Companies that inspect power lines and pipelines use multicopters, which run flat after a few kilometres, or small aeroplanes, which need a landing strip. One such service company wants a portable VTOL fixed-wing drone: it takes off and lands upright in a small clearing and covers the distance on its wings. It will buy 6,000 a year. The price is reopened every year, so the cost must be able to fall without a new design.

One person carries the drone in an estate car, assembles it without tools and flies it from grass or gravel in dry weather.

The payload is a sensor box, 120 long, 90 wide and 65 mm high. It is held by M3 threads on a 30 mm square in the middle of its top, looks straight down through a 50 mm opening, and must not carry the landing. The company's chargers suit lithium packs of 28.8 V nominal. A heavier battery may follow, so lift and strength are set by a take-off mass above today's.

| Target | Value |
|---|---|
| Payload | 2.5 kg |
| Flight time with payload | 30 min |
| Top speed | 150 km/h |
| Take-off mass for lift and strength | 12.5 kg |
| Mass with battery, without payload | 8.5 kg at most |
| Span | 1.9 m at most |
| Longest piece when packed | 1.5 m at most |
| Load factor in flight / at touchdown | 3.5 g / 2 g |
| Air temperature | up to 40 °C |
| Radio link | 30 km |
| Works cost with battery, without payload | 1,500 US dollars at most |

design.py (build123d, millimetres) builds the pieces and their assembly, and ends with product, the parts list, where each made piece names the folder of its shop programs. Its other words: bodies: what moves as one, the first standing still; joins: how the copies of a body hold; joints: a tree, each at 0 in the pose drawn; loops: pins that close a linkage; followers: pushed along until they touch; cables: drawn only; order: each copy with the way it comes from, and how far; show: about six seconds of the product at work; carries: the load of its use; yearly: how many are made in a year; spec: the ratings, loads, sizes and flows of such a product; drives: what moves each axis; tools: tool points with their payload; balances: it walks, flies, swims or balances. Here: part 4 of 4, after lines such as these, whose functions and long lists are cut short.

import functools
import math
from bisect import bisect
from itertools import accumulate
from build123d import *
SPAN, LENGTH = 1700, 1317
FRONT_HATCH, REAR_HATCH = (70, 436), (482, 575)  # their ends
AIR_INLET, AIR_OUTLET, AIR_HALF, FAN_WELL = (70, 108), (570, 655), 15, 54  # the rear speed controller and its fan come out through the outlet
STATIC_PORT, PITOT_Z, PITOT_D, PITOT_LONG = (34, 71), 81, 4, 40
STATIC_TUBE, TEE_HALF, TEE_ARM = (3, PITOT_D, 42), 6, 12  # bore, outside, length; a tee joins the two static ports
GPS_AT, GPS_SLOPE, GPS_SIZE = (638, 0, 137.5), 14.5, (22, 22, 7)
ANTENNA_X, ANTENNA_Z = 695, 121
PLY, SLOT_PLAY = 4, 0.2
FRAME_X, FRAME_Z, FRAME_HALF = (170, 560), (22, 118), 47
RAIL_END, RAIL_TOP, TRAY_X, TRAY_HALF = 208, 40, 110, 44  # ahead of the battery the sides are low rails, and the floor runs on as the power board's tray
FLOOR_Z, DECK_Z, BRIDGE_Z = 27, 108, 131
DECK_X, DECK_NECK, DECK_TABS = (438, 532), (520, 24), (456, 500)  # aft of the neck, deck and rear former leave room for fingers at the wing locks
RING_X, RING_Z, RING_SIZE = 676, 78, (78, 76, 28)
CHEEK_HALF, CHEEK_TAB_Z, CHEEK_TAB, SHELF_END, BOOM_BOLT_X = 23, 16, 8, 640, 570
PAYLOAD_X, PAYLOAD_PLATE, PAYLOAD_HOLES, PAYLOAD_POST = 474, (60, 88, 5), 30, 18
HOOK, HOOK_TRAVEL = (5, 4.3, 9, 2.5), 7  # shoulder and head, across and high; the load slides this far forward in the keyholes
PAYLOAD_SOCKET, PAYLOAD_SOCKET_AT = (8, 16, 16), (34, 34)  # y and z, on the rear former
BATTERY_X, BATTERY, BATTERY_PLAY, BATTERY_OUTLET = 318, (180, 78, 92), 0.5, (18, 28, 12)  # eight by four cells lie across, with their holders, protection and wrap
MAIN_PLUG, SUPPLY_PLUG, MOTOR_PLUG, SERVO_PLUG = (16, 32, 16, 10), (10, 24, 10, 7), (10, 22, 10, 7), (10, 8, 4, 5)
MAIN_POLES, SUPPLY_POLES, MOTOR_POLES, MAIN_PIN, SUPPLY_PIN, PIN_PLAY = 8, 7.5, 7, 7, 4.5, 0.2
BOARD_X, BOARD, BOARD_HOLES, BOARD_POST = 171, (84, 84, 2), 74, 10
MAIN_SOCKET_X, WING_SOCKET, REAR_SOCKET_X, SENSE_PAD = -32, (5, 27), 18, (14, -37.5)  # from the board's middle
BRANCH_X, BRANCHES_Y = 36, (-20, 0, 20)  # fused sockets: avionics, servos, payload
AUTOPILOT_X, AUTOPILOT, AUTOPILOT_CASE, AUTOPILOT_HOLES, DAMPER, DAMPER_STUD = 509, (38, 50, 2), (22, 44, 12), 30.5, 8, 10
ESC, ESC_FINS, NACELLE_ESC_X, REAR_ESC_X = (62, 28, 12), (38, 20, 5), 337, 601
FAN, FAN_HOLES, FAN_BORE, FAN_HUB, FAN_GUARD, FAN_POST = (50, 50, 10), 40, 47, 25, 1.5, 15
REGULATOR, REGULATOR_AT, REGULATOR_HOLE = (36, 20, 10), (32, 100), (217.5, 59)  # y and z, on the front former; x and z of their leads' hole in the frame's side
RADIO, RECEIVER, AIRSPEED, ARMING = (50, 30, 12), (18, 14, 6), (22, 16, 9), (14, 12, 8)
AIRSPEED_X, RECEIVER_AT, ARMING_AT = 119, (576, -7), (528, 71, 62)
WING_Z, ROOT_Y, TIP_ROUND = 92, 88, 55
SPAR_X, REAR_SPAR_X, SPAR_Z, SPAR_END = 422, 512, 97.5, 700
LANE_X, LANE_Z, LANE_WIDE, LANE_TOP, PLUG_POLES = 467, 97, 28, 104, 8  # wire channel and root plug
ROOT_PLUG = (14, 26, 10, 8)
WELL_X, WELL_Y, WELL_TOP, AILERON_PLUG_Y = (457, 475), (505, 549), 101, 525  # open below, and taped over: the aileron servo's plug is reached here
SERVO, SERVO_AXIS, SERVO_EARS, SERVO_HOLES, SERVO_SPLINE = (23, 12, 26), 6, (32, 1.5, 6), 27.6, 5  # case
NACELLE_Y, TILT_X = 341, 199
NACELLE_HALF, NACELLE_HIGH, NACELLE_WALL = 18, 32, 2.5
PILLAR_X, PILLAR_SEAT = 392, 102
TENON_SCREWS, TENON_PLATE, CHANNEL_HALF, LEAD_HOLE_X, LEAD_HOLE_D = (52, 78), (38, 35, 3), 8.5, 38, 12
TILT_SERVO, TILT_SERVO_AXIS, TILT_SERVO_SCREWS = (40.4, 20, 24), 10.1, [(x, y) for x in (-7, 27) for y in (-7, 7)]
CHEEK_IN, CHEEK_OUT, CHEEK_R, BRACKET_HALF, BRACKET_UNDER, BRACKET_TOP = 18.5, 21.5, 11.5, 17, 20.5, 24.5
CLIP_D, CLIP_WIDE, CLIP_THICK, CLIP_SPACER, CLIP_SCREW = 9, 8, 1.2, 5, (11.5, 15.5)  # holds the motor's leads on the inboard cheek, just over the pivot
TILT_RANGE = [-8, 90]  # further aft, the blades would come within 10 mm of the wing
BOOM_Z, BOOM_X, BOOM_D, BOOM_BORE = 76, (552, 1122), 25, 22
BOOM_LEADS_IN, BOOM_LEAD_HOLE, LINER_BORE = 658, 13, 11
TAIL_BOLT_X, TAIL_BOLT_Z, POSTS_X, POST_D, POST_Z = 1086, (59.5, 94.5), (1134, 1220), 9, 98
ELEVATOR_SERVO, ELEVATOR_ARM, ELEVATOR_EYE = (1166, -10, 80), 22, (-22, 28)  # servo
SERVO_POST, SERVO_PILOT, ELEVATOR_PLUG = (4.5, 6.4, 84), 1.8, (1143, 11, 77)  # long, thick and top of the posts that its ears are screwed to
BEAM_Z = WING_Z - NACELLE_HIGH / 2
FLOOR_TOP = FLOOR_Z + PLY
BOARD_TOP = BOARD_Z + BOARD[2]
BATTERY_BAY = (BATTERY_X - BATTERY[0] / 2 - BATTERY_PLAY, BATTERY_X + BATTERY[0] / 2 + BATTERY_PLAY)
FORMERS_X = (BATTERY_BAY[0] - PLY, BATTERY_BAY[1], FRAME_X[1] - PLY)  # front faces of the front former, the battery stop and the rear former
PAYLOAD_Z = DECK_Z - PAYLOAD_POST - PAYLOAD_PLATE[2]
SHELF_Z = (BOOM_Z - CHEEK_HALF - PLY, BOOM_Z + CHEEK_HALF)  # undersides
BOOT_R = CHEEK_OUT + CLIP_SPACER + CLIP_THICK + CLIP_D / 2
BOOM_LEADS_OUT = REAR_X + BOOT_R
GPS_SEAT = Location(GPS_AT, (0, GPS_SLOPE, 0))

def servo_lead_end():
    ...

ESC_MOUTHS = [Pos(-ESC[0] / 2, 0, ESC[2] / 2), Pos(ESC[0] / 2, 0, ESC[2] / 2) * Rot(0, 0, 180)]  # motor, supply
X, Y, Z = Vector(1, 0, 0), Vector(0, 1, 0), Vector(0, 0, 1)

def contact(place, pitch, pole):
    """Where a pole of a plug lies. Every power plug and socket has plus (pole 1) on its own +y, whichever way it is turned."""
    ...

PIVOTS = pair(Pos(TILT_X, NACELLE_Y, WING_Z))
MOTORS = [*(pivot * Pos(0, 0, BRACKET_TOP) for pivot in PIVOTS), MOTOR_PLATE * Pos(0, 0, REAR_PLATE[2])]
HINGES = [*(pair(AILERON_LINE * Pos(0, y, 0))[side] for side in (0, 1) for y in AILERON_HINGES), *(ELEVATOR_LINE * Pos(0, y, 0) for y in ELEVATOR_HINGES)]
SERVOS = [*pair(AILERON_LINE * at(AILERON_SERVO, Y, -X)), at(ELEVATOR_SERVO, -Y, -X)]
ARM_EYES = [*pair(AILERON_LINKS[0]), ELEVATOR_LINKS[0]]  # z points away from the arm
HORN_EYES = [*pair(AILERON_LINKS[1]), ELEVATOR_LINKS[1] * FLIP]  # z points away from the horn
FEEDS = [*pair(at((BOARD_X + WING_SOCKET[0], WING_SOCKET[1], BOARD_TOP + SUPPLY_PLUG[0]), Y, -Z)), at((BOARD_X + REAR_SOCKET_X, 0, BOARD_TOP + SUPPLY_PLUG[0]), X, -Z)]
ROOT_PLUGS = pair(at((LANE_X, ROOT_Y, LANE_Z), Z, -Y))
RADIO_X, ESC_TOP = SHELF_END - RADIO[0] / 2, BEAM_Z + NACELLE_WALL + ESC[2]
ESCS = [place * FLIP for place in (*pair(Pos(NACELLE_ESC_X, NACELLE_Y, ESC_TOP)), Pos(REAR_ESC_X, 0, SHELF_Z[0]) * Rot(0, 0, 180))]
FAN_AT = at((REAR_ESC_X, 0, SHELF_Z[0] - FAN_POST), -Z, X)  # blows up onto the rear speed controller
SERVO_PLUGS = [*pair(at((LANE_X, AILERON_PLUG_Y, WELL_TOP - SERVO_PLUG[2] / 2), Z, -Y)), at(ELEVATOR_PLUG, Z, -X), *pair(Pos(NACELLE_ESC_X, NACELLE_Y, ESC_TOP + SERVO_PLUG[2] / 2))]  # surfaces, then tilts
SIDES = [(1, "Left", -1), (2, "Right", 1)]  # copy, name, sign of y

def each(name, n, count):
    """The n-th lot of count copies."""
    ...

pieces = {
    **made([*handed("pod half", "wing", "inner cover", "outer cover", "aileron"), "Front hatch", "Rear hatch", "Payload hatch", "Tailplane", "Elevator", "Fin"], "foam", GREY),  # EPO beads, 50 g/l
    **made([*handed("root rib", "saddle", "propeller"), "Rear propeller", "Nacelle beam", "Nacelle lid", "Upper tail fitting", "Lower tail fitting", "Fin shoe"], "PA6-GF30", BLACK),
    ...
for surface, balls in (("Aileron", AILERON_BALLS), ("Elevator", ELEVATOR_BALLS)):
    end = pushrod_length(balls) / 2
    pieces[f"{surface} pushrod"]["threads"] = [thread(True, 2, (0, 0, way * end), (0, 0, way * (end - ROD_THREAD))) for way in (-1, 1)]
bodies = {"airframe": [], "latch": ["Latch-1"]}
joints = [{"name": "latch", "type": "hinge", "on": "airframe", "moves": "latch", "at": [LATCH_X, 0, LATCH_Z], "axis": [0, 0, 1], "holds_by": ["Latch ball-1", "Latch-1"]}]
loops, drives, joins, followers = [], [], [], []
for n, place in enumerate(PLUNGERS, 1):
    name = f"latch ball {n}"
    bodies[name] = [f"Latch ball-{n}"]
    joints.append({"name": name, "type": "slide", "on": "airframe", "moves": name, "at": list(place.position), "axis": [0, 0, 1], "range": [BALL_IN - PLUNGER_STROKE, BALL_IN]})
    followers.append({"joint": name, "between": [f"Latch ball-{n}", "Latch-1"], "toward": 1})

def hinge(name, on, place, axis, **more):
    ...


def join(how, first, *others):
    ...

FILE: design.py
# Tilt: each servo turns its bracket one to one; 0 is hover and 90 is cruise. On the ground the controller keeps the rotors upright.
for n, side, _ in SIDES:
    name = f"{side.lower()} tilt"
    bodies[name] = [*(f"{piece}-{n}" for piece in ("Tilt bracket", "Drive hub", "Idle pivot", "Tilt servo output", "Drive bearing inner ring", "Idle bearing inner ring", "Spline screw",
                                                    "Lead clip", "Clip spacer", "Clip screw", "Motor base", "Motor windings")),
                    *each("Hub screw", n, 4), *each("Pivot screw", n, 4), *each("Motor screw", n, 4)]
    hinge(name, "airframe", PIVOTS[n - 1].position, -Y, range=TILT_RANGE)
    drives.append({"joint": name, "by": [f"Tilt servo-{n}", f"Tilt servo output-{n}"], "rated": 1.3, "peak": 4, "speed": 400})

# Rotors: 0.025 N m an ampere, 45 A for long and 85 A at the peak. Hover at the greatest take-off mass, 12.5 kg, takes 5,900 rpm and 1.1 N m.
# Flat out a rotor lifts 75 N; the front mounts are sized for 88 N and the rear one for 77 N.
# Two dogs on each bell drive its propeller, which is balanced to 0.6 g mm. All three nuts are right-handed: each is locked by its pellet,
# and its disc spring keeps 600 N on the nylon hub as this creeps.
for n, side, on in ((1, "Left", "left tilt"), (2, "Right", "right tilt"), (3, "Rear", "airframe")):
    name = f"{side.lower()} rotor"
    bodies[name] = [f"Motor bell-{n}", f"{side} propeller-1", *(f"{piece}-{n}" for piece in ("Propeller washer", "Propeller spring", "Spinner nut", "Locking pellet"))]
    hinge(name, on, MOTORS[n - 1].position, Z)
    drives.append({"joint": name, "by": [f"Motor base-{n}", f"Motor bell-{n}"], "rated": 1.1, "peak": 2, "speed": 56000})
    join("press", f"Spinner nut-{n}", f"Locking pellet-{n}")

# The rear speed controller works only in hover, out of the rotors' wash: its fan runs whenever it does, and holds it about 50 K over the air at 15 W of loss.
bodies["fan"] = ["Fan rotor-1"]
hinge("fan", "airframe", FAN_AT.position, Z)

# Control surfaces: servo arm, pushrod and horn make a four-bar linkage. The ailerons move 20 degrees each way, the elevator 18.
# The rods' ends are ball links
SURFACES = [(1, "left aileron", "Left aileron-1", "Aileron", 1, (1, 2, 3), [-30, 30]), (2, "right aileron", "Right aileron-1", "Aileron", 2, (4, 5, 6), [-30, 30]),
            (3, "elevator", "Elevator-1", "Elevator", 1, (7, 8, 9, 10), [-20, 28])]
for n, name, surface, kind, k, leaves, swing in SURFACES:
    axis = Plane(HINGES[leaves[0] - 1]).y_dir
    bodies[name] = [surface, f"{kind} stiffener-{k}", f"{kind} horn-{k}", f"Horn ball-{n}", f"Horn ball screw-{n}", f"Horn nut-{n}", *(f"Moving hinge leaf-{leaf}" for leaf in leaves)]
    bodies[f"{name} servo"] = [f"Surface servo output-{n}", f"{kind} servo arm-{k}", f"Arm screw-{n}", f"Arm ball-{n}", f"Arm ball screw-{n}"]
    bodies[f"{name} rod"] = [f"{kind} pushrod-{k}", f"Arm link-{n}", f"Horn link-{n}", f"Arm link nut-{n}", f"Horn link nut-{n}"]
    hinge(f"{name} servo", "airframe", SERVOS[n - 1].position, axis, range=swing)
    hinge(f"{name} rod", f"{name} servo", ARM_EYES[n - 1].position, axis)
    hinge(name, "airframe", HINGES[leaves[1] - 1].position, axis)
    loops.append({"between": [f"{name} rod", name], "at": list(HORN_EYES[n - 1].position), "axis": list(axis)})
    drives.append({"joint": f"{name} servo", "by": [f"Surface servo-{n}", f"Surface servo output-{n}"], "rated": 0.2, "peak": 0.6, "speed": 500})
    join("glue", surface, f"{kind} stiffener-{k}", f"{kind} horn-{k}", *(f"Moving hinge leaf-{leaf}" for leaf in leaves))
    join("glue", f"{kind} horn-{k}", f"{kind} stiffener-{k}")
    join("glue", ("Left wing-1", "Right wing-1", "Tailplane-1")[n - 1], *(f"Fixed hinge leaf-{leaf}" for leaf in leaves))

for n, side, _ in SIDES:
    join("glue", f"Frame side-{n}", "Frame floor-1", "Front former-1", "Battery stop-1", "Rear former-1", "Avionics deck-1", "Latch bridge-1", *each("Frame magnet", n, 2))
    join("glue", f"Boom shelf-{n}", "Frame side-1", "Frame side-2", "Rear former-1")
    join("glue", f"Boom cheek-{n}", "Rear former-1", "Boom ring-1", "Boom shelf-1", "Boom shelf-2")
    join("glue", f"{side} pod half-1", f"Frame side-{n}", "Boom ring-1", "Main pod sleeve-1", "Rear pod sleeve-1", f"Root socket-{n}", "Receiver cover-1", "Satellite receiver-1", "Antenna-1",
         "Pitot tube-1", f"Static tube-{n}", "Detent plate-1")
    join("glue", "Static tee-1", f"Static tube-{n}")
    join("rests", "Front hatch-1", f"{side} pod half-1")  # each hatch is also hooked by its tongue and held down by the latch
    join("rests", "Rear hatch-1", f"{side} pod half-1")
    join("tie", f"Battery strap-{n}", "Battery-1")  # closed by hook and loop
    join("tie", f"Controller tie-{n}", "Speed controller-3", "Boom shelf-1")
    # The sleeves of pod and wing, and the root plug, are bonded on the mandrels of one master jig, so that any wing fits any pod.
    join("glue", f"Frame side-{n}", "Main pod sleeve-1", "Rear pod sleeve-1")
    join("glue", f"Main sleeve-{n}", f"Outer spar-{n}", f"Nacelle beam-{n}", f"{side} root rib-1")
    join("glue", f"Rear sleeve-{n}", f"Nacelle beam-{n}", f"{side} root rib-1")
    join("glue", f"Root plug-{n}", f"{side} root rib-1")
    join("glue", f"{side} wing-1", f"Main sleeve-{n}", f"Rear sleeve-{n}", f"Outer spar-{n}", f"Nacelle beam-{n}", *(f"{side} {piece}-1" for piece in ("root rib", "inner cover", "outer cover")))
    join("glue", f"{side} wing-1", f"Surface servo-{n}")  # bedded in its pocket in hot glue, which spirit lets go
    join("press", f"Wing lock insert-{n}", f"{side} root rib-1")  # knurled and set by heat
    join("press", f"Fin insert-{n}", "Fin shoe-1")  # knurled and set by heat
    join("glue", "Boom-1", f"Lead liner-{n}")
    join("press", f"Tilt housing-{n}", f"Idle bearing outer ring-{n}", f"Lead grommet-{n}", *each("Cover dowel", n, 2))
    join("press", f"Housing cover-{n}", f"Drive bearing outer ring-{n}")
    join("press", f"Drive hub-{n}", f"Tilt servo output-{n}")
join("glue", "Left pod half-1", "Right pod half-1")
join("glue", "Rear former-1", "Payload socket-1")
join("glue", "Latch bridge-1", "Latch post-1")
join("glue", "Payload hatch-1", *each("Hatch magnet", 1, 4))
for held, holder in zip(each("Hatch magnet", 1, 4), each("Frame magnet", 1, 4)):
    join("magnet", held, holder)
for seat, *units in (("Frame floor-1", "Airspeed sensor-1"), ("Right pod half-1", "Arming switch-1"), ("Front former-1", "Avionics regulator-1", "Servo regulator-1"),
                     ("Boom shelf-1", "Speed controller-3"), ("Boom shelf-2", "Data radio-1", "Control receiver-1"), ("Lower tail fitting-1", "Servo socket-3"),
                     *((f"{side} wing-1", f"Servo socket-{n}") for n, side, _ in SIDES), *((f"Speed controller-{n}", f"Nacelle beam-{n}", f"Servo socket-{n + 3}") for n, _, _ in SIDES)):
    join("glue", seat, *units)  # by double-sided tape, so that they can be changed
join("solder", "Power board-1", "Battery socket-1", *each("Supply socket", 1, 3))
for held, holder in (("Battery plug-1", "Battery socket-1"), *zip(each("Servo plug", 1, 5), each("Servo socket", 1, 5)), *zip(each("Motor plug", 1, 3), each("Speed controller", 1, 3)),
                     *zip(each("Supply plug", 1, 6), each("Speed controller", 1, 3) + each("Supply socket", 1, 3))):
    join("press", held, holder)  # held by the spring of its contacts, and pulled by hand
join("clamp", "Motor clamp-1", "Boom-1")
join("glue", "Tailplane-1", "Tail spar-1", "Upper tail fitting-1")
join("glue", "Fin shoe-1", "Fin-1", "Fin spar-1")
join("glue", "Fin-1", "Fin spar-1")


def put(copies, way=None, travel=30):
    step = {"put": [copies] if isinstance(copies, str) else copies}
    return step if way is None else {**step, "from": list(way), "travel": travel}


def group(name, *steps):
    return {"group": name, "steps": list(steps)}


def servo_steps(n, arm):
    out = Plane(SERVOS[n - 1]).z_dir
    return group(f"servo {n}", put([f"Surface servo-{n}", f"Surface servo output-{n}"]), put(arm, out, 8), put(f"Arm screw-{n}", out, 8))


def linkage_steps(n, rod_copy):
    way, arm_out, horn_out = Plane(ARM_EYES[n - 1]).x_dir, Plane(ARM_EYES[n - 1]).z_dir, Plane(HORN_EYES[n - 1]).z_dir
    return [group(f"pushrod {n}", put(rod_copy), put(f"Arm link nut-{n}", -way, 12), put(f"Horn link nut-{n}", way, 12),
                  put([f"Arm link-{n}", f"Arm ball-{n}"], -way, 12), put([f"Horn link-{n}", f"Horn ball-{n}"], way, 12)),
            put(f"@pushrod {n}", Z), put(f"Arm ball screw-{n}", arm_out, 10), put(f"Horn ball screw-{n}", horn_out, 12), put(f"Horn nut-{n}", -horn_out, 6)]


def hinge_steps(leaves):
    return [put([f"Fixed hinge leaf-{leaf}", f"Moving hinge leaf-{leaf}"], -Plane(HINGES[leaf - 1]).x_dir, 20) for leaf in leaves]


def plug_in(copy, place, free):
    """A plug is brought in from the free side, and pushed home along its own axis."""
    back = Plane(place).x_dir * -8
    return {"put": [copy], "path": [list(back), list(free * 40)]}


def motor_steps(n):
    return [put([f"Motor base-{n}", f"Motor windings-{n}", f"Motor bell-{n}"], Z), put(each("Motor screw", n, 4), -Z, 45)]


def side_steps(n, side, sign):
    """The wing's lock screw is made captive before the frame goes together."""
    return group(f"{side} side", put(f"Frame side-{n}"), put(each("Frame magnet", n, 2), -Z, 10),
                 put(f"Wing lock washer-{n}", -Y * sign, 5), put(f"Wing lock screw-{n}", -Y * sign, 15), put(f"Wing lock clip-{n}", Z, 10))


def wing_steps(n, side, sign):
    """Each bearing is pressed by its outer ring into a loose piece. The cover centres the tilt servo before its screws go in; the centre screw draws the hub onto the spline.
    The harness is laid before the covers go on, and the nacelle's plugs are in before its lid."""
    out, leaves = Y * sign, SURFACES[n - 1][5]
    return [
        group(f"{side} motor", put(f"Tilt bracket-{n}"), *motor_steps(n), put(f"Clip spacer-{n}", -out, 8), put(f"Lead clip-{n}", -out, 8), put(f"Clip screw-{n}", -out, 15)),
        group(f"{side} cover", put(f"Housing cover-{n}"), put([f"Drive bearing outer ring-{n}", f"Drive bearing inner ring-{n}"], out, 10)),
        group(f"{side} tilt unit", put(f"Tilt housing-{n}"), put([f"Idle bearing outer ring-{n}", f"Idle bearing inner ring-{n}"], -out, 10), put(each("Cover dowel", n, 2), out, 10),
              put(f"Lead grommet-{n}", -out, 12), put([f"Tilt servo-{n}", f"Tilt servo output-{n}"], out, 35),
              put(f"@{side} cover", out, 12), put(each("Cover screw", n, 4), out, 12), put(each("Tilt servo screw", n, 4), -out, 12),
              put(f"@{side} motor", Z, 40), put(f"Idle pivot-{n}", -out, 15), put(f"Drive hub-{n}", out, 15), put(f"Spline screw-{n}", out, 15),
              put(each("Hub screw", n, 4), out, 8), put(each("Pivot screw", n, 4), -out, 8)),
        group(f"{side} spars", put(f"Nacelle beam-{n}"), put(f"Main sleeve-{n}", -out, 200), put(f"Rear sleeve-{n}", -out, 50), put(f"Outer spar-{n}", out, 70)),
        group(f"{side} rib", put(f"{side} root rib-1"), put(f"Wing lock insert-{n}", -out, 12), put(f"Root plug-{n}", out, 15)),
        group(f"{side} aileron", put(f"{side} aileron-1"), put(f"Aileron stiffener-{n}", -Z, 15), put(f"Aileron horn-{n}", -Plane(HINGES[leaves[0] - 1]).x_dir, 35), *hinge_steps(leaves)),
        servo_steps(n, f"Aileron servo arm-{n}"),
        group(f"{side} wing", put(f"{side} wing-1"), put(f"@{side} spars", -Z, 50), put(f"@{side} rib", -out, 25), put(f"Servo socket-{n}", -Z),
              put(f"Speed controller-{n}", Z, 45), put(f"Servo socket-{n + 3}", Z), plug_in(f"Supply plug-{n}", ESCS[n - 1] * ESC_MOUTHS[1], Z),
              put(f"{side} inner cover-1", -Z, 20), put(f"{side} outer cover-1", -Z, 20),
              put(f"@{side} tilt unit", -X, 50), put(f"Tenon plate-{n}", -Z, 10), put(each("Tenon screw", n, 2), -Z, 12),
              plug_in(f"Motor plug-{n}", ESCS[n - 1] * ESC_MOUTHS[0], Z), plug_in(f"Servo plug-{n + 3}", SERVO_PLUGS[n + 2], Z),
              put(f"Nacelle lid-{n}", Z), put(f"Lid screw-{n}", Z, 12), put(f"{side} saddle-1", Z), put(f"Saddle screw-{n}", -Z, 45),
              put(f"@{side} aileron", Plane(HINGES[leaves[0] - 1]).x_dir, 20), put(f"@servo {n}", Z), plug_in(f"Servo plug-{n}", SERVO_PLUGS[n - 1], -Z),
              *linkage_steps(n, f"Aileron pushrod-{n}")),
        put(f"@{side} wing", out, 380)]


order = [
    group("floor", put("Frame floor-1"), put("Airspeed sensor-1", Z), put(each("Board post", 1, 4), Z), put(each("Board post screw", 1, 4), -Z)),
    group("deck", put("Avionics deck-1"), put(each("Damper", 1, 4), Z), put(each("Damper nut", 1, 4), -Z), put("Flight controller-1", Z), put(each("Damper screw", 1, 4), Z)),
    group("bridge", put("Latch bridge-1"), put("Latch post-1", Z), put("Latch post washer-1", -Z), put("Latch post screw-1", -Z)),
    group("front former", put("Front former-1"), put(["Avionics regulator-1", "Servo regulator-1"], -X)),
    group("lower shelf", put("Boom shelf-1"), put(each("Fan post", 1, 4), -Z), put(each("Fan post screw", 1, 4), Z)),
    group("boom box", put("Rear former-1"), put("Payload socket-1", -X), put(each("Boom cheek", 1, 2), X), put("Boom ring-1", X), put("@lower shelf", -Z, 45), put("Boom shelf-2", Z)),
    side_steps(*SIDES[0]), side_steps(*SIDES[1]),
    put("@Left side"), put("@floor", Y), put("@front former", Y), put("Battery stop-1", Y), put("@boom box", Y, 60), put("@deck", Y), put("@bridge", Y), put("@Right side", Y),
    put("Main pod sleeve-1", Y, 150), put("Rear pod sleeve-1", Y, 150),
    put("Speed controller-3", -Z), {"put": each("Controller tie", 1, 2), "in_place": "tied"}, put("Supply plug-3", -X, 25), put(["Data radio-1", "Control receiver-1"], Z),
    put(["Fan frame-1", "Fan rotor-1"], -Z), put("Fan guard-1", -Z), put(each("Fan screw", 1, 4), -Z),

    # The rear motor's leads are drawn through the boom on the bench, while both its ends are open; they pass the notch in its ring as it slides in.
    group("rear motor", put("Rear motor plate-1"), *motor_steps(3)),
    group("elevator", put("Elevator-1"), put("Elevator stiffener-1", -Z, 15), put("Elevator horn-1", -X, 35), *hinge_steps(SURFACES[2][5])),
    group("tailplane", put("Tailplane-1"), put("Tail spar-1", -Z, 15), put("@elevator", X, 20)),
    group("upper tail", put("Upper tail fitting-1"), put("@tailplane", -Z)),
    servo_steps(3, "Elevator servo arm-1"),
    group("servo lead", put("Servo socket-3"), put("Servo plug-3", X, 8)),
    group("lower tail", put("Lower tail fitting-1"), put("@servo 3", Z), put(each("Elevator servo screw", 1, 2), -Y, 12), put("@servo lead", Z)),
    group("fin", put("Fin shoe-1"), put(each("Fin insert", 1, 2), -Z, 10), put("Fin spar-1", Z), put("Fin-1", Z, 80)),
    group("boom", put("Boom-1"), put("Lead liner-1", -Z, 10), put("Lead liner-2", Z, 10), put("Motor clamp-1", X, 240), put("Locating screw-1", Z, 10), put("Clamp screw-1", Y, 15),
          put("@rear motor", Z), put(each("Motor plate screw", 1, 2), -Z, 12), put("@upper tail", Z), put("@lower tail", -Z, 50),
          put("Tail bolt-1", Z, 45), put("Tail nut-1", -Z, 8), *linkage_steps(3, "Elevator pushrod-1"), put("@fin", Z), put(each("Fin screw", 1, 2), -Z, 50)),
    put("@boom", X, 140), put("Boom washer-1", -Y), put("Boom washer-2", Y), put("Boom bolt-1", Y, 55), put("Boom nut-1", -Y, 15), plug_in("Motor plug-3", ESCS[2] * ESC_MOUTHS[0], -Z),

    # The root sockets come with their leads, which are laid outside the frame before the halves close.
    *(group(f"{side} half", put(f"{side} pod half-1"), put(f"Root socket-{n}", Y * sign, 20)) for n, side, sign in SIDES),
    group("static line", put("Static tee-1"), put("Static tube-1", -Y, 10), put("Static tube-2", Y, 10)),
    put("@Left half", -Y, 100), put("@static line", Y, 60), put("@Right half", Y, 100), put("Pitot tube-1", -X, 45), put("Antenna-1", Z, 20),
    put("Satellite receiver-1", Plane(GPS_SEAT).z_dir, 15), put("Receiver cover-1", Plane(GPS_SEAT).z_dir, 15), put("Arming switch-1", Y, 15),
    group("detent", put("Detent plate-1"), *(put([f"Latch plunger-{n}", f"Latch ball-{n}"], -Z, 15) for n in (1, 2))), put("@detent", Z),
    group("board", put("Power board-1"), put(["Battery socket-1", *each("Supply socket", 1, 3)], Z)),
    put("@board", Z, 130), put(each("Board screw", 1, 4), Z, 130), put(each("Supply plug", 2, 3), Z, 130),
    group("payload carrier", put("Payload plate-1"), put(each("Payload post", 1, 4), Z), put(each("Payload plate screw", 1, 4), -Z), put(each("Payload hook", 1, 2), Z)),
    {"put": ["@payload carrier"], "path": [list(X * HOOK_TRAVEL), list(-Z * 120)]}, put(each("Payload post screw", 1, 2), Z, 60),
    group("payload hatch", put("Payload hatch-1"), put(each("Hatch magnet", 1, 4), Z, 10)), put("@payload hatch", -Z),
    put("Main wing tube-1", Y, 550), put("Rear wing tube-1", Y, 460),
    *wing_steps(*SIDES[0]), *wing_steps(*SIDES[1]),

    put("Battery-1", Z, 150), {"put": each("Battery strap", 1, 2), "in_place": "tied"}, put("Battery plug-1", Z, 120),
    {**put("Front hatch-1", (1, 0, 0.4), 40), "turn": {"at": [FRONT_HATCH[0], 0, 158], "axis": [0, -1, 0], "angle": 12}},
    {**put("Rear hatch-1", (-1, 0, 0.6), 25), "turn": {"at": [REAR_HATCH[1], 0, 154], "axis": [0, 1, 0], "angle": 30}},
    put("Latch-1", Z), put("Latch screw-1", Z),
    put(["Left propeller-1", "Right propeller-1", "Rear propeller-1"], Z), put(each("Propeller washer", 1, 3), Z), put(each("Propeller spring", 1, 3), Z),
    *(step for n in (1, 2, 3) for step in (group(f"nut {n}", put(f"Spinner nut-{n}"), put(f"Locking pellet-{n}", Y, 8)), put(f"@nut {n}", Z))),
]


def run(d, points, side=1):
    """Points and headings along straight runs, with bends of over three diameters' radius between them; side -1 mirrors them to port."""
    spots = [Vector(x, side * y, z) for x, y, z in points]
    ways = [(b - a).normalized() for a, b in zip(spots, spots[1:])]
    marks = [(spots[0], ways[0])]
    for spot, before, after in zip(spots[1:], ways, ways[1:]):
        back = 3.2 * d * math.tan(math.radians(before.get_angle(after)) / 2)
        marks += [(spot - before * back, before), (spot + after * back, after)]
    return [["airframe", list(spot), list(way)] for spot, way in (*marks, (spots[-1], ways[-1]))]


def lead(d, finish, *points, side=1, then=()):
    cables.append({"d": d, "finish": finish, "through": [*run(d, points, side), *then]})


# Rails
#   28.8 V, 90 A in hover at 12.5 kg, 151 A with every load at its rating and 271 A for 10 s with every load at its peak:
#     fused battery, 6 AWG leads, anti-spark plug (the isolator), power board with its shunts.
#     From its three supply sockets by 12 AWG leads: each wing's speed controller through its root plug, and the rear one (30 A each in hover, 85 A at the peak).
#     From its keyed sockets, each behind a 58 V blade fuse: avionics regulator (3 A), servo regulator (7.5 A) and payload socket (5 A, by 22 AWG).
#     Plus lies on the same side of the key in every power plug and socket, so that any supply lead fits any socket and controller the right way round.
#   8 V, 12 A: servo regulator, by 18 AWG to the flight controller's servo rail; two tilt servos (3.5 A stalled) and three surface servos (1.2 A).
#   5 V, 5 A: avionics regulator, to the flight controller, and from there to the radios, the sensors and the fan (0.2 A).
# Drivers and inputs
#   Rotors: a 100 A speed controller each, three 12 AWG phase leads and a plug, sensorless; outputs 1 to 3.
#     The front leads sag from the housing's grommet to a clip on the bracket; their length there is the same at every tilt.
#   Tilt servos: outputs 4 and 5; aileron servos: 6 and 7; all through the wing plugs. Elevator servo: output 8, through the boom. Each has a plug beside it.
#   Fan of the rear speed controller: output 9, by its own leads, on whenever the rear rotor runs.
#   Each servo has its own sensor and driver. There are no brakes: the rear speed controller stops its rotor.
#   Satellite receiver, airspeed sensor, data radio, control receiver, payload and the board's current and voltage signals: a lead each to the flight controller.
#   Stop: the arming switch in the pod's flank and the radio's motor-stop command cut outputs 1 to 3; pulling the battery plug cuts everything.
# Battery and motor leads are single wires. Each of the others has two to seven cores and a small plug
cables = []
RED, DARK, HOSE = "#b3261e plastic", "black rubber", "silicone"
MAIN_LEAD, POWER_LEAD, CORE_LEAD, SIGNAL_LEAD, RIBBON = 7.5, 4.2, 3, 2, 1.3  # outside diameters
INNER_LANE, OUTER_LANE = FRAME_HALF + PLY + 3.5, FRAME_HALF + PLY + 8.5  # between the frame and the foam, clear of both bays
FEEDS_Z, SENSE_Z, PAYLOAD_LEAD_Z, RISERS_X = (69, 64), 54, 66, (486, 491)  # heights of the leads there, and where they rise to the flight controller
CROSSING_X = 546  # leads cross the payload bay no further forward, which leaves the load room to slide
FEED_TOP, SOCKET_BACK, PLUG_BACK = BOARD_TOP + 2 * SUPPLY_PLUG[0], ROOT_Y - ROOT_PLUG[0], ROOT_Y + ROOT_PLUG[0]
PORTS_FORE, PORTS_AFT, PORTS_SIDE = AUTOPILOT_X - AUTOPILOT_CASE[0] / 2, AUTOPILOT_X + AUTOPILOT_CASE[0] / 2, AUTOPILOT_CASE[1] / 2
PORTS_Z = DECK_Z + PLY + DAMPER + AUTOPILOT[2] + 4
ESC_FORE, ESC_AFT, ESC_Z = NACELLE_ESC_X - ESC[0] / 2 - MOTOR_PLUG[0], NACELLE_ESC_X + ESC[0] / 2 + SUPPLY_PLUG[0], ESC_TOP - ESC[2] / 2  # the backs of its plugs
REAR_ESC_FORE, REAR_ESC_AFT, REAR_ESC_Z = REAR_ESC_X - ESC[0] / 2 - SUPPLY_PLUG[0], REAR_ESC_X + ESC[0] / 2 + MOTOR_PLUG[0], SHELF_Z[0] - ESC[2] / 2
UNDER_SPAR, RADIO_Z = BEAM_Z + NACELLE_WALL + 4, SHELF_Z[1] + PLY + RADIO[2] / 2
PHASES = [(k, k * POWER_LEAD / 2, (-0.5 if k else 1) * POWER_LEAD / math.sqrt(3)) for k in (-1, 0, 1)]  # pole, and its place in the bunch: across and up


def along_pod(x, lane, z):
    """Aft from the power board, and down under the notch where the battery is gripped."""
    return [(x, lane, z + 13), (BATTERY_BAY[0], lane, z + 13), (BATTERY_BAY[0] + 30, lane, z)]


def up_to_controller(x, z):
    return [(x, OUTER_LANE, z), (x, OUTER_LANE, PORTS_Z), (x + 16, PORTS_SIDE + 12, PORTS_Z), (x + 16, PORTS_SIDE, PORTS_Z)]


for pole, colour, z in zip((1, -1), (RED, DARK), FEEDS_Z):
    x, y, top = BATTERY_X - BATTERY[0] / 2, pole * MAIN_POLES, FLOOR_TOP + BATTERY[2] + BATTERY_OUTLET[2] / 2
    plug_x, plug_top = BOARD_X + MAIN_SOCKET_X, BOARD_TOP + 2 * MAIN_PLUG[0]
    lead(MAIN_LEAD, colour, (x, y, top), (x - 6, y, top), (x - 30, y, top + 10), (plug_x, y, top + 10), (plug_x, y, plug_top))
    (x, y, _), end = contact(FEEDS[2], SUPPLY_POLES, pole), contact(ESCS[2] * ESC_MOUTHS[1], SUPPLY_POLES, pole).Y
    under = [(CROSSING_X, -15, REAR_ESC_Z - 3.5)] if end > 0 else []  # the far lead dips under the near one
    lead(POWER_LEAD, colour, (x, y, FEED_TOP), (x, y, z + 13), *along_pod(x, -INNER_LANE, z), (PAYLOAD_X, -INNER_LANE, z), (REAR_SPAR_X, -INNER_LANE, z - 21), (CROSSING_X, -INNER_LANE, z - 21),
         *under, (CROSSING_X, end, REAR_ESC_Z), (REAR_ESC_FORE, end, REAR_ESC_Z))
    for k, side in enumerate((-1, 1)):
        x, root = contact(FEEDS[k], SUPPLY_POLES, pole).X, contact(ROOT_PLUGS[k], PLUG_POLES, pole).X
        end, aft = side * contact(ESCS[k] * ESC_MOUTHS[1], SUPPLY_POLES, pole).Y, root > LANE_X
        y, level = NACELLE_Y + (8.5 if aft else -8.5), FEEDS_Z[aft]
        lead(POWER_LEAD, colour, (x, WING_SOCKET[1], FEED_TOP), (x, WING_SOCKET[1], level + 13), *along_pod(x, OUTER_LANE, level), (root, OUTER_LANE, level), (root, OUTER_LANE, LANE_Z),
             (root, SOCKET_BACK, LANE_Z), side=side)
        lead(POWER_LEAD, colour, (root, PLUG_BACK, LANE_Z), (root, y, LANE_Z), (SPAR_X + 8, y, UNDER_SPAR), (PILLAR_X, y, UNDER_SPAR), (ESC_AFT, end, ESC_Z), side=side)

for n, name, side in SIDES:
    lead(CORE_LEAD, DARK, (PORTS_FORE, 19.5, PORTS_Z), (LANE_X, 19.5, PORTS_Z), (LANE_X, 19.5, LANE_Z), (LANE_X, SOCKET_BACK, LANE_Z), side=side)
    x, z, long = NACELLE_ESC_X, ESC_TOP + SERVO_PLUG[2] / 2, SERVO_PLUG[0]
    throttle = [(PILLAR_X - 4, NACELLE_Y + side * 8, LANE_Z), (ESC_AFT - 5, NACELLE_Y + side * 4, LANE_Z), (ESC_AFT - 5, NACELLE_Y + side * 4, ESC_Z + SUPPLY_PLUG[2] / 2)]
    tilt = [(ESC_AFT, NACELLE_Y - side * 8, z + 2), (x + long + 12, NACELLE_Y, z), (x + long, NACELLE_Y, z)]
    for way, d, end in ((side, SIGNAL_LEAD, throttle), (-side, CORE_LEAD, tilt)):
        root, y = LANE_X + way * 3, NACELLE_Y + way * 3
        lead(d, DARK, (root, PLUG_BACK, LANE_Z - 1), (root, y, LANE_Z - 1), (SPAR_X + 8, y, UNDER_SPAR), (SPAR_X - 7, y, UNDER_SPAR), (PILLAR_X + 6, NACELLE_Y + way * 8, WING_Z - 2), *end, side=side)
    lead(CORE_LEAD, DARK, (x - long, NACELLE_Y, z), (x - long - 10, NACELLE_Y, z), (ESC_FORE, NACELLE_Y + 8, WING_Z + 4), (TILT_X + TILT_SERVO[0] - TILT_SERVO_AXIS, NACELLE_Y + 8, WING_Z + 4), side=side)
    end, z = servo_lead_end(), WELL_TOP - SERVO_PLUG[2] / 2
    lead(CORE_LEAD, DARK, (LANE_X, PLUG_BACK, LANE_Z + 2.4), (LANE_X, AILERON_PLUG_Y - long, z), side=side)
    lead(CORE_LEAD, DARK, (LANE_X, AILERON_PLUG_Y + long, z), (LANE_X, AILERON_PLUG_Y + long + 3, z), (LANE_X, WELL_Y[1] - 3, z - 4), (end.X, end.Y - 3, end.Z), tuple(end), side=side)
    for k, across, up in PHASES:
        y, z, sag = NACELLE_Y + across, WING_Z + up, -X.rotate(Axis.Y, -27)
        outside = Vector(TILT_X + LEAD_HOLE_X, y - BOOT_R, WING_Z) + Y.cross(sag) * up
        held = [[f"{name.lower()} tilt", [TILT_X + up, side * outside.Y, WING_Z + height], list(Z)] for height in (CLIP_SCREW[1] - CLIP_WIDE / 2, BRACKET_TOP)]
        lead(POWER_LEAD, DARK, (ESC_FORE, NACELLE_Y + k * MOTOR_POLES, ESC_Z), (TILT_X + TENON_SCREWS[1], y, z), (TILT_X + LEAD_HOLE_X - across, y, z), outside + sag * across, outside + sag * 16,
             side=side, then=held)

for k, across, up in PHASES:
    lead(POWER_LEAD, DARK, (REAR_ESC_AFT, k * MOTOR_POLES, REAR_ESC_Z), (BOOM_LEADS_IN + up, across, REAR_ESC_Z), (BOOM_LEADS_IN + up, across, BOOM_Z - up),
         (BOOM_LEADS_OUT + up, across, BOOM_Z - up), (BOOM_LEADS_OUT + up, across, MOTORS[2].position.Z))

FUSED_X, REGULATOR_Z = BOARD_X + BRANCH_X, REGULATOR_AT[1] - REGULATOR[0] / 2
for side, y, output in ((-1, BRANCHES_Y[0], 2.5), (1, BRANCHES_Y[1], 3.6)):  # into and out of the regulators
    x, z = REGULATOR_HOLE
    lead(CORE_LEAD, RED, (FUSED_X, y, BOARD_TOP), (FUSED_X, y, z), (x, side * (REGULATOR_AT[0] - 6), z + 12), (x, side * (REGULATOR_AT[0] - 6), REGULATOR_Z))
    lead(output, RED, (x, REGULATOR_AT[0] + 3.5, REGULATOR_Z), (x, REGULATOR_AT[0] + 3.5, z), (x, OUTER_LANE, z), *up_to_controller(RISERS_X[0], z), side=side)

x, y = BOARD_X + SENSE_PAD[0], -SENSE_PAD[1]
lead(SIGNAL_LEAD, DARK, (x, y, BOARD_TOP), (x, y, SENSE_Z), (x, OUTER_LANE, SENSE_Z), *up_to_controller(RISERS_X[1], SENSE_Z), side=-1)
y, z = AIRSPEED[0] / 2, FLOOR_TOP + AIRSPEED[2] / 2
lead(SIGNAL_LEAD, DARK, (AIRSPEED_X, y, z), (AIRSPEED_X, y + 14, z), (AIRSPEED_X, FRAME_HALF + 3, SENSE_Z), (RAIL_END - 10, OUTER_LANE, SENSE_Z), *up_to_controller(RISERS_X[1], SENSE_Z))
for start, y in (((PITOT_LONG, 0, PITOT_Z), -4), ((STATIC_PORT[0] + TEE_ARM, 0, STATIC_PORT[1]), 4)):  # total and static pressure
    lead(PITOT_D, HOSE, start, (AIR_INLET[0], 0, start[2]), (AIRSPEED_X, y, start[2]), (AIRSPEED_X, y, FLOOR_TOP + AIRSPEED[2]))
x, y, z, top = FORMERS_X[2] - PAYLOAD_SOCKET[0] / 2, PAYLOAD_SOCKET_AT[0], PAYLOAD_LEAD_Z, PAYLOAD_SOCKET_AT[1] + PAYLOAD_SOCKET[2]  # the payload's supply and signal
lead(CORE_LEAD, RED, (FUSED_X, BRANCHES_Y[2], BOARD_TOP), (FUSED_X, BRANCHES_Y[2], z - 6), (FUSED_X - 10, INNER_LANE, z), (CROSSING_X - 3, INNER_LANE, z), (x, y + 4, z), (x, y + 4, top))
lead(SIGNAL_LEAD, DARK, (PORTS_AFT, 17, PORTS_Z), (x, 17, PORTS_Z), (x, 17, z), (x, y - 3, z), (x, y - 3, top))
x, z = REAR_ESC_X - FAN[0] / 2, FAN_AT.position.Z - 3  # the fan's leads go through the rear former's window: plus, and minus with the speed signal
for colour, y in ((RED, 15.8), (DARK, 17.5)):
    lead(RIBBON, colour, (x, y, z), (x - 6, y, z), (FRAME_X[1] + 3, y, REAR_ESC_Z), (CROSSING_X + 1, y + 3.5, REAR_ESC_Z), (CROSSING_X + 1, y + 3.5, PORTS_Z), (PORTS_AFT, y + 3.5, PORTS_Z))
x, y, z = ARMING_AT[0], OUTER_LANE - 1.5, ARMING_AT[2]
lead(1.5, DARK, ARMING_AT, (x, y, z), (x, y, PORTS_Z), (PORTS_AFT - 6, PORTS_SIDE + 12, PORTS_Z), (PORTS_AFT - 6, PORTS_SIDE, PORTS_Z))
for y, x, z in ((RECEIVER_AT[1], RECEIVER_AT[0] - RECEIVER[0] / 2, RADIO_Z - 3), (7, RADIO_X - RADIO[0] / 2, RADIO_Z)):  # control receiver and data radio
    lead(SIGNAL_LEAD, DARK, (PORTS_AFT, y, PORTS_Z), (DECK_X[1] + 4, y, PORTS_Z), (FRAME_X[1] - 8, y, z), (x, y, z))
lead(SIGNAL_LEAD, DARK, (PORTS_AFT, 0, PORTS_Z), (DECK_X[1] + 4, 0, PORTS_Z), (FRAME_X[1] - 8, 0, (GPS_SEAT * Pos(0, 0, -19)).position.Z),
     *(tuple((GPS_SEAT * Pos(0, 0, z)).position) for z in (-19, -GPS_SIZE[2])))
lead(1.5, DARK, (SHELF_END, 0, RADIO_Z), (SHELF_END + 12, 0, RADIO_Z), (RING_X - 8, 0, BOOM_Z + CHEEK_HALF), (ANTENNA_X, 0, BOOM_Z + CHEEK_HALF), (ANTENNA_X, 0, ANTENNA_Z - 14))
x = BOOM_X[0] - 3.5  # the rear throttle
lead(SIGNAL_LEAD, DARK, (PORTS_AFT, -16, PORTS_Z), (x, -16, PORTS_Z), (x, -16, BOOM_Z - 4), (x + 3, 0, REAR_ESC_Z + 14), (x + 3, 0, REAR_ESC_Z), (REAR_ESC_FORE, 0, REAR_ESC_Z))
(x, y, z), long = ELEVATOR_PLUG, SERVO_PLUG[0]
lead(CORE_LEAD, DARK, (PORTS_AFT, 12, PORTS_Z), (CROSSING_X, 12, PORTS_Z), (CROSSING_X, 8, BOOM_Z - 4), (TAIL_BOLT_X, 8, BOOM_Z - 4), (BOOM_X[1] - 10, 9, z), (x - long, 9, z))
back, top = ELEVATOR_SERVO[0] - SERVO_AXIS + SERVO[0], ELEVATOR_SERVO[2] + SERVO[1] / 2 + 2
for core in (y - RIBBON, y, y + RIBBON):  # the elevator servo's own lead lies in a loop over it
    lead(RIBBON, DARK, (x + long, core, z), (x + long + 4.5, core, z), (x + long + 4.5, core, top), (back + 6, core, top), (back + 6, core, z + 2), (back, core, z + 2))

HOVER, CRUISE = {"left tilt": 0, "right tilt": 0}, {"left tilt": 90, "right tilt": 90}


def spin(turns, rear):
    return {"left rotor": -360 * turns, "right rotor": 360 * turns, "rear rotor": 360 * rear}


def steer(roll, pitch):
    return {"left aileron servo": roll, "right aileron servo": -roll, "elevator servo": pitch}


product = {
    "name": "Tilt-tricopter VTOL fixed-wing drone",
    "yearly": 6000,
    "pieces": pieces, "bodies": bodies, "joins": joins, "joints": joints, "loops": loops, "followers": followers, "drives": drives, "order": order, "cables": cables,
    "tools": [{"on": "Payload plate-1", "at": [PAYLOAD_X, 0, PAYLOAD_Z], "payload_kg": 2.5}],
    "carries": [{"on": ["Payload plate-1"], "newtons": 86}],  # the payload at 3.5 g
    "balances": True,
    "show": [{"move": {**spin(2, 2), "left tilt": -8, "right tilt": 8}, "seconds": 1, "steady": True},
             {"move": {**spin(6, 5), **CRUISE}, "seconds": 1.5, "steady": True},
             {"move": {**spin(9, 5), **steer(30, 28)}, "seconds": 1, "steady": True},
             {"move": {**spin(12, 5), **steer(-30, -20)}, "seconds": 1, "steady": True},
             {"move": {**spin(16, 8), **steer(0, 0), **HOVER}, "seconds": 1.5, "steady": True}],
    "spec": {"size": [LENGTH, SPAN, None], "volts": 28.8, "run_hours": 0.5, "mates": [["Payload plate-1", f"holes {PAYLOAD_HOLES}"]],
             "grams": 7500,
             "flows": [{"of": "air", "bar": 0.011, "in": [1, 0, PITOT_Z], "out": [PITOT_LONG - 1, 0, PITOT_Z], "bore": 1.5}],  # the pitot's pressure at 150 km/h
             "loads": [{"on": mount, "newtons": lift, "way": list(Z), "at": list(motor.position)}
                       for mount, lift, motor in zip(("Tilt bracket-1", "Tilt bracket-2", "Rear motor plate-1"), (88, 88, 77), MOTORS)]},
}
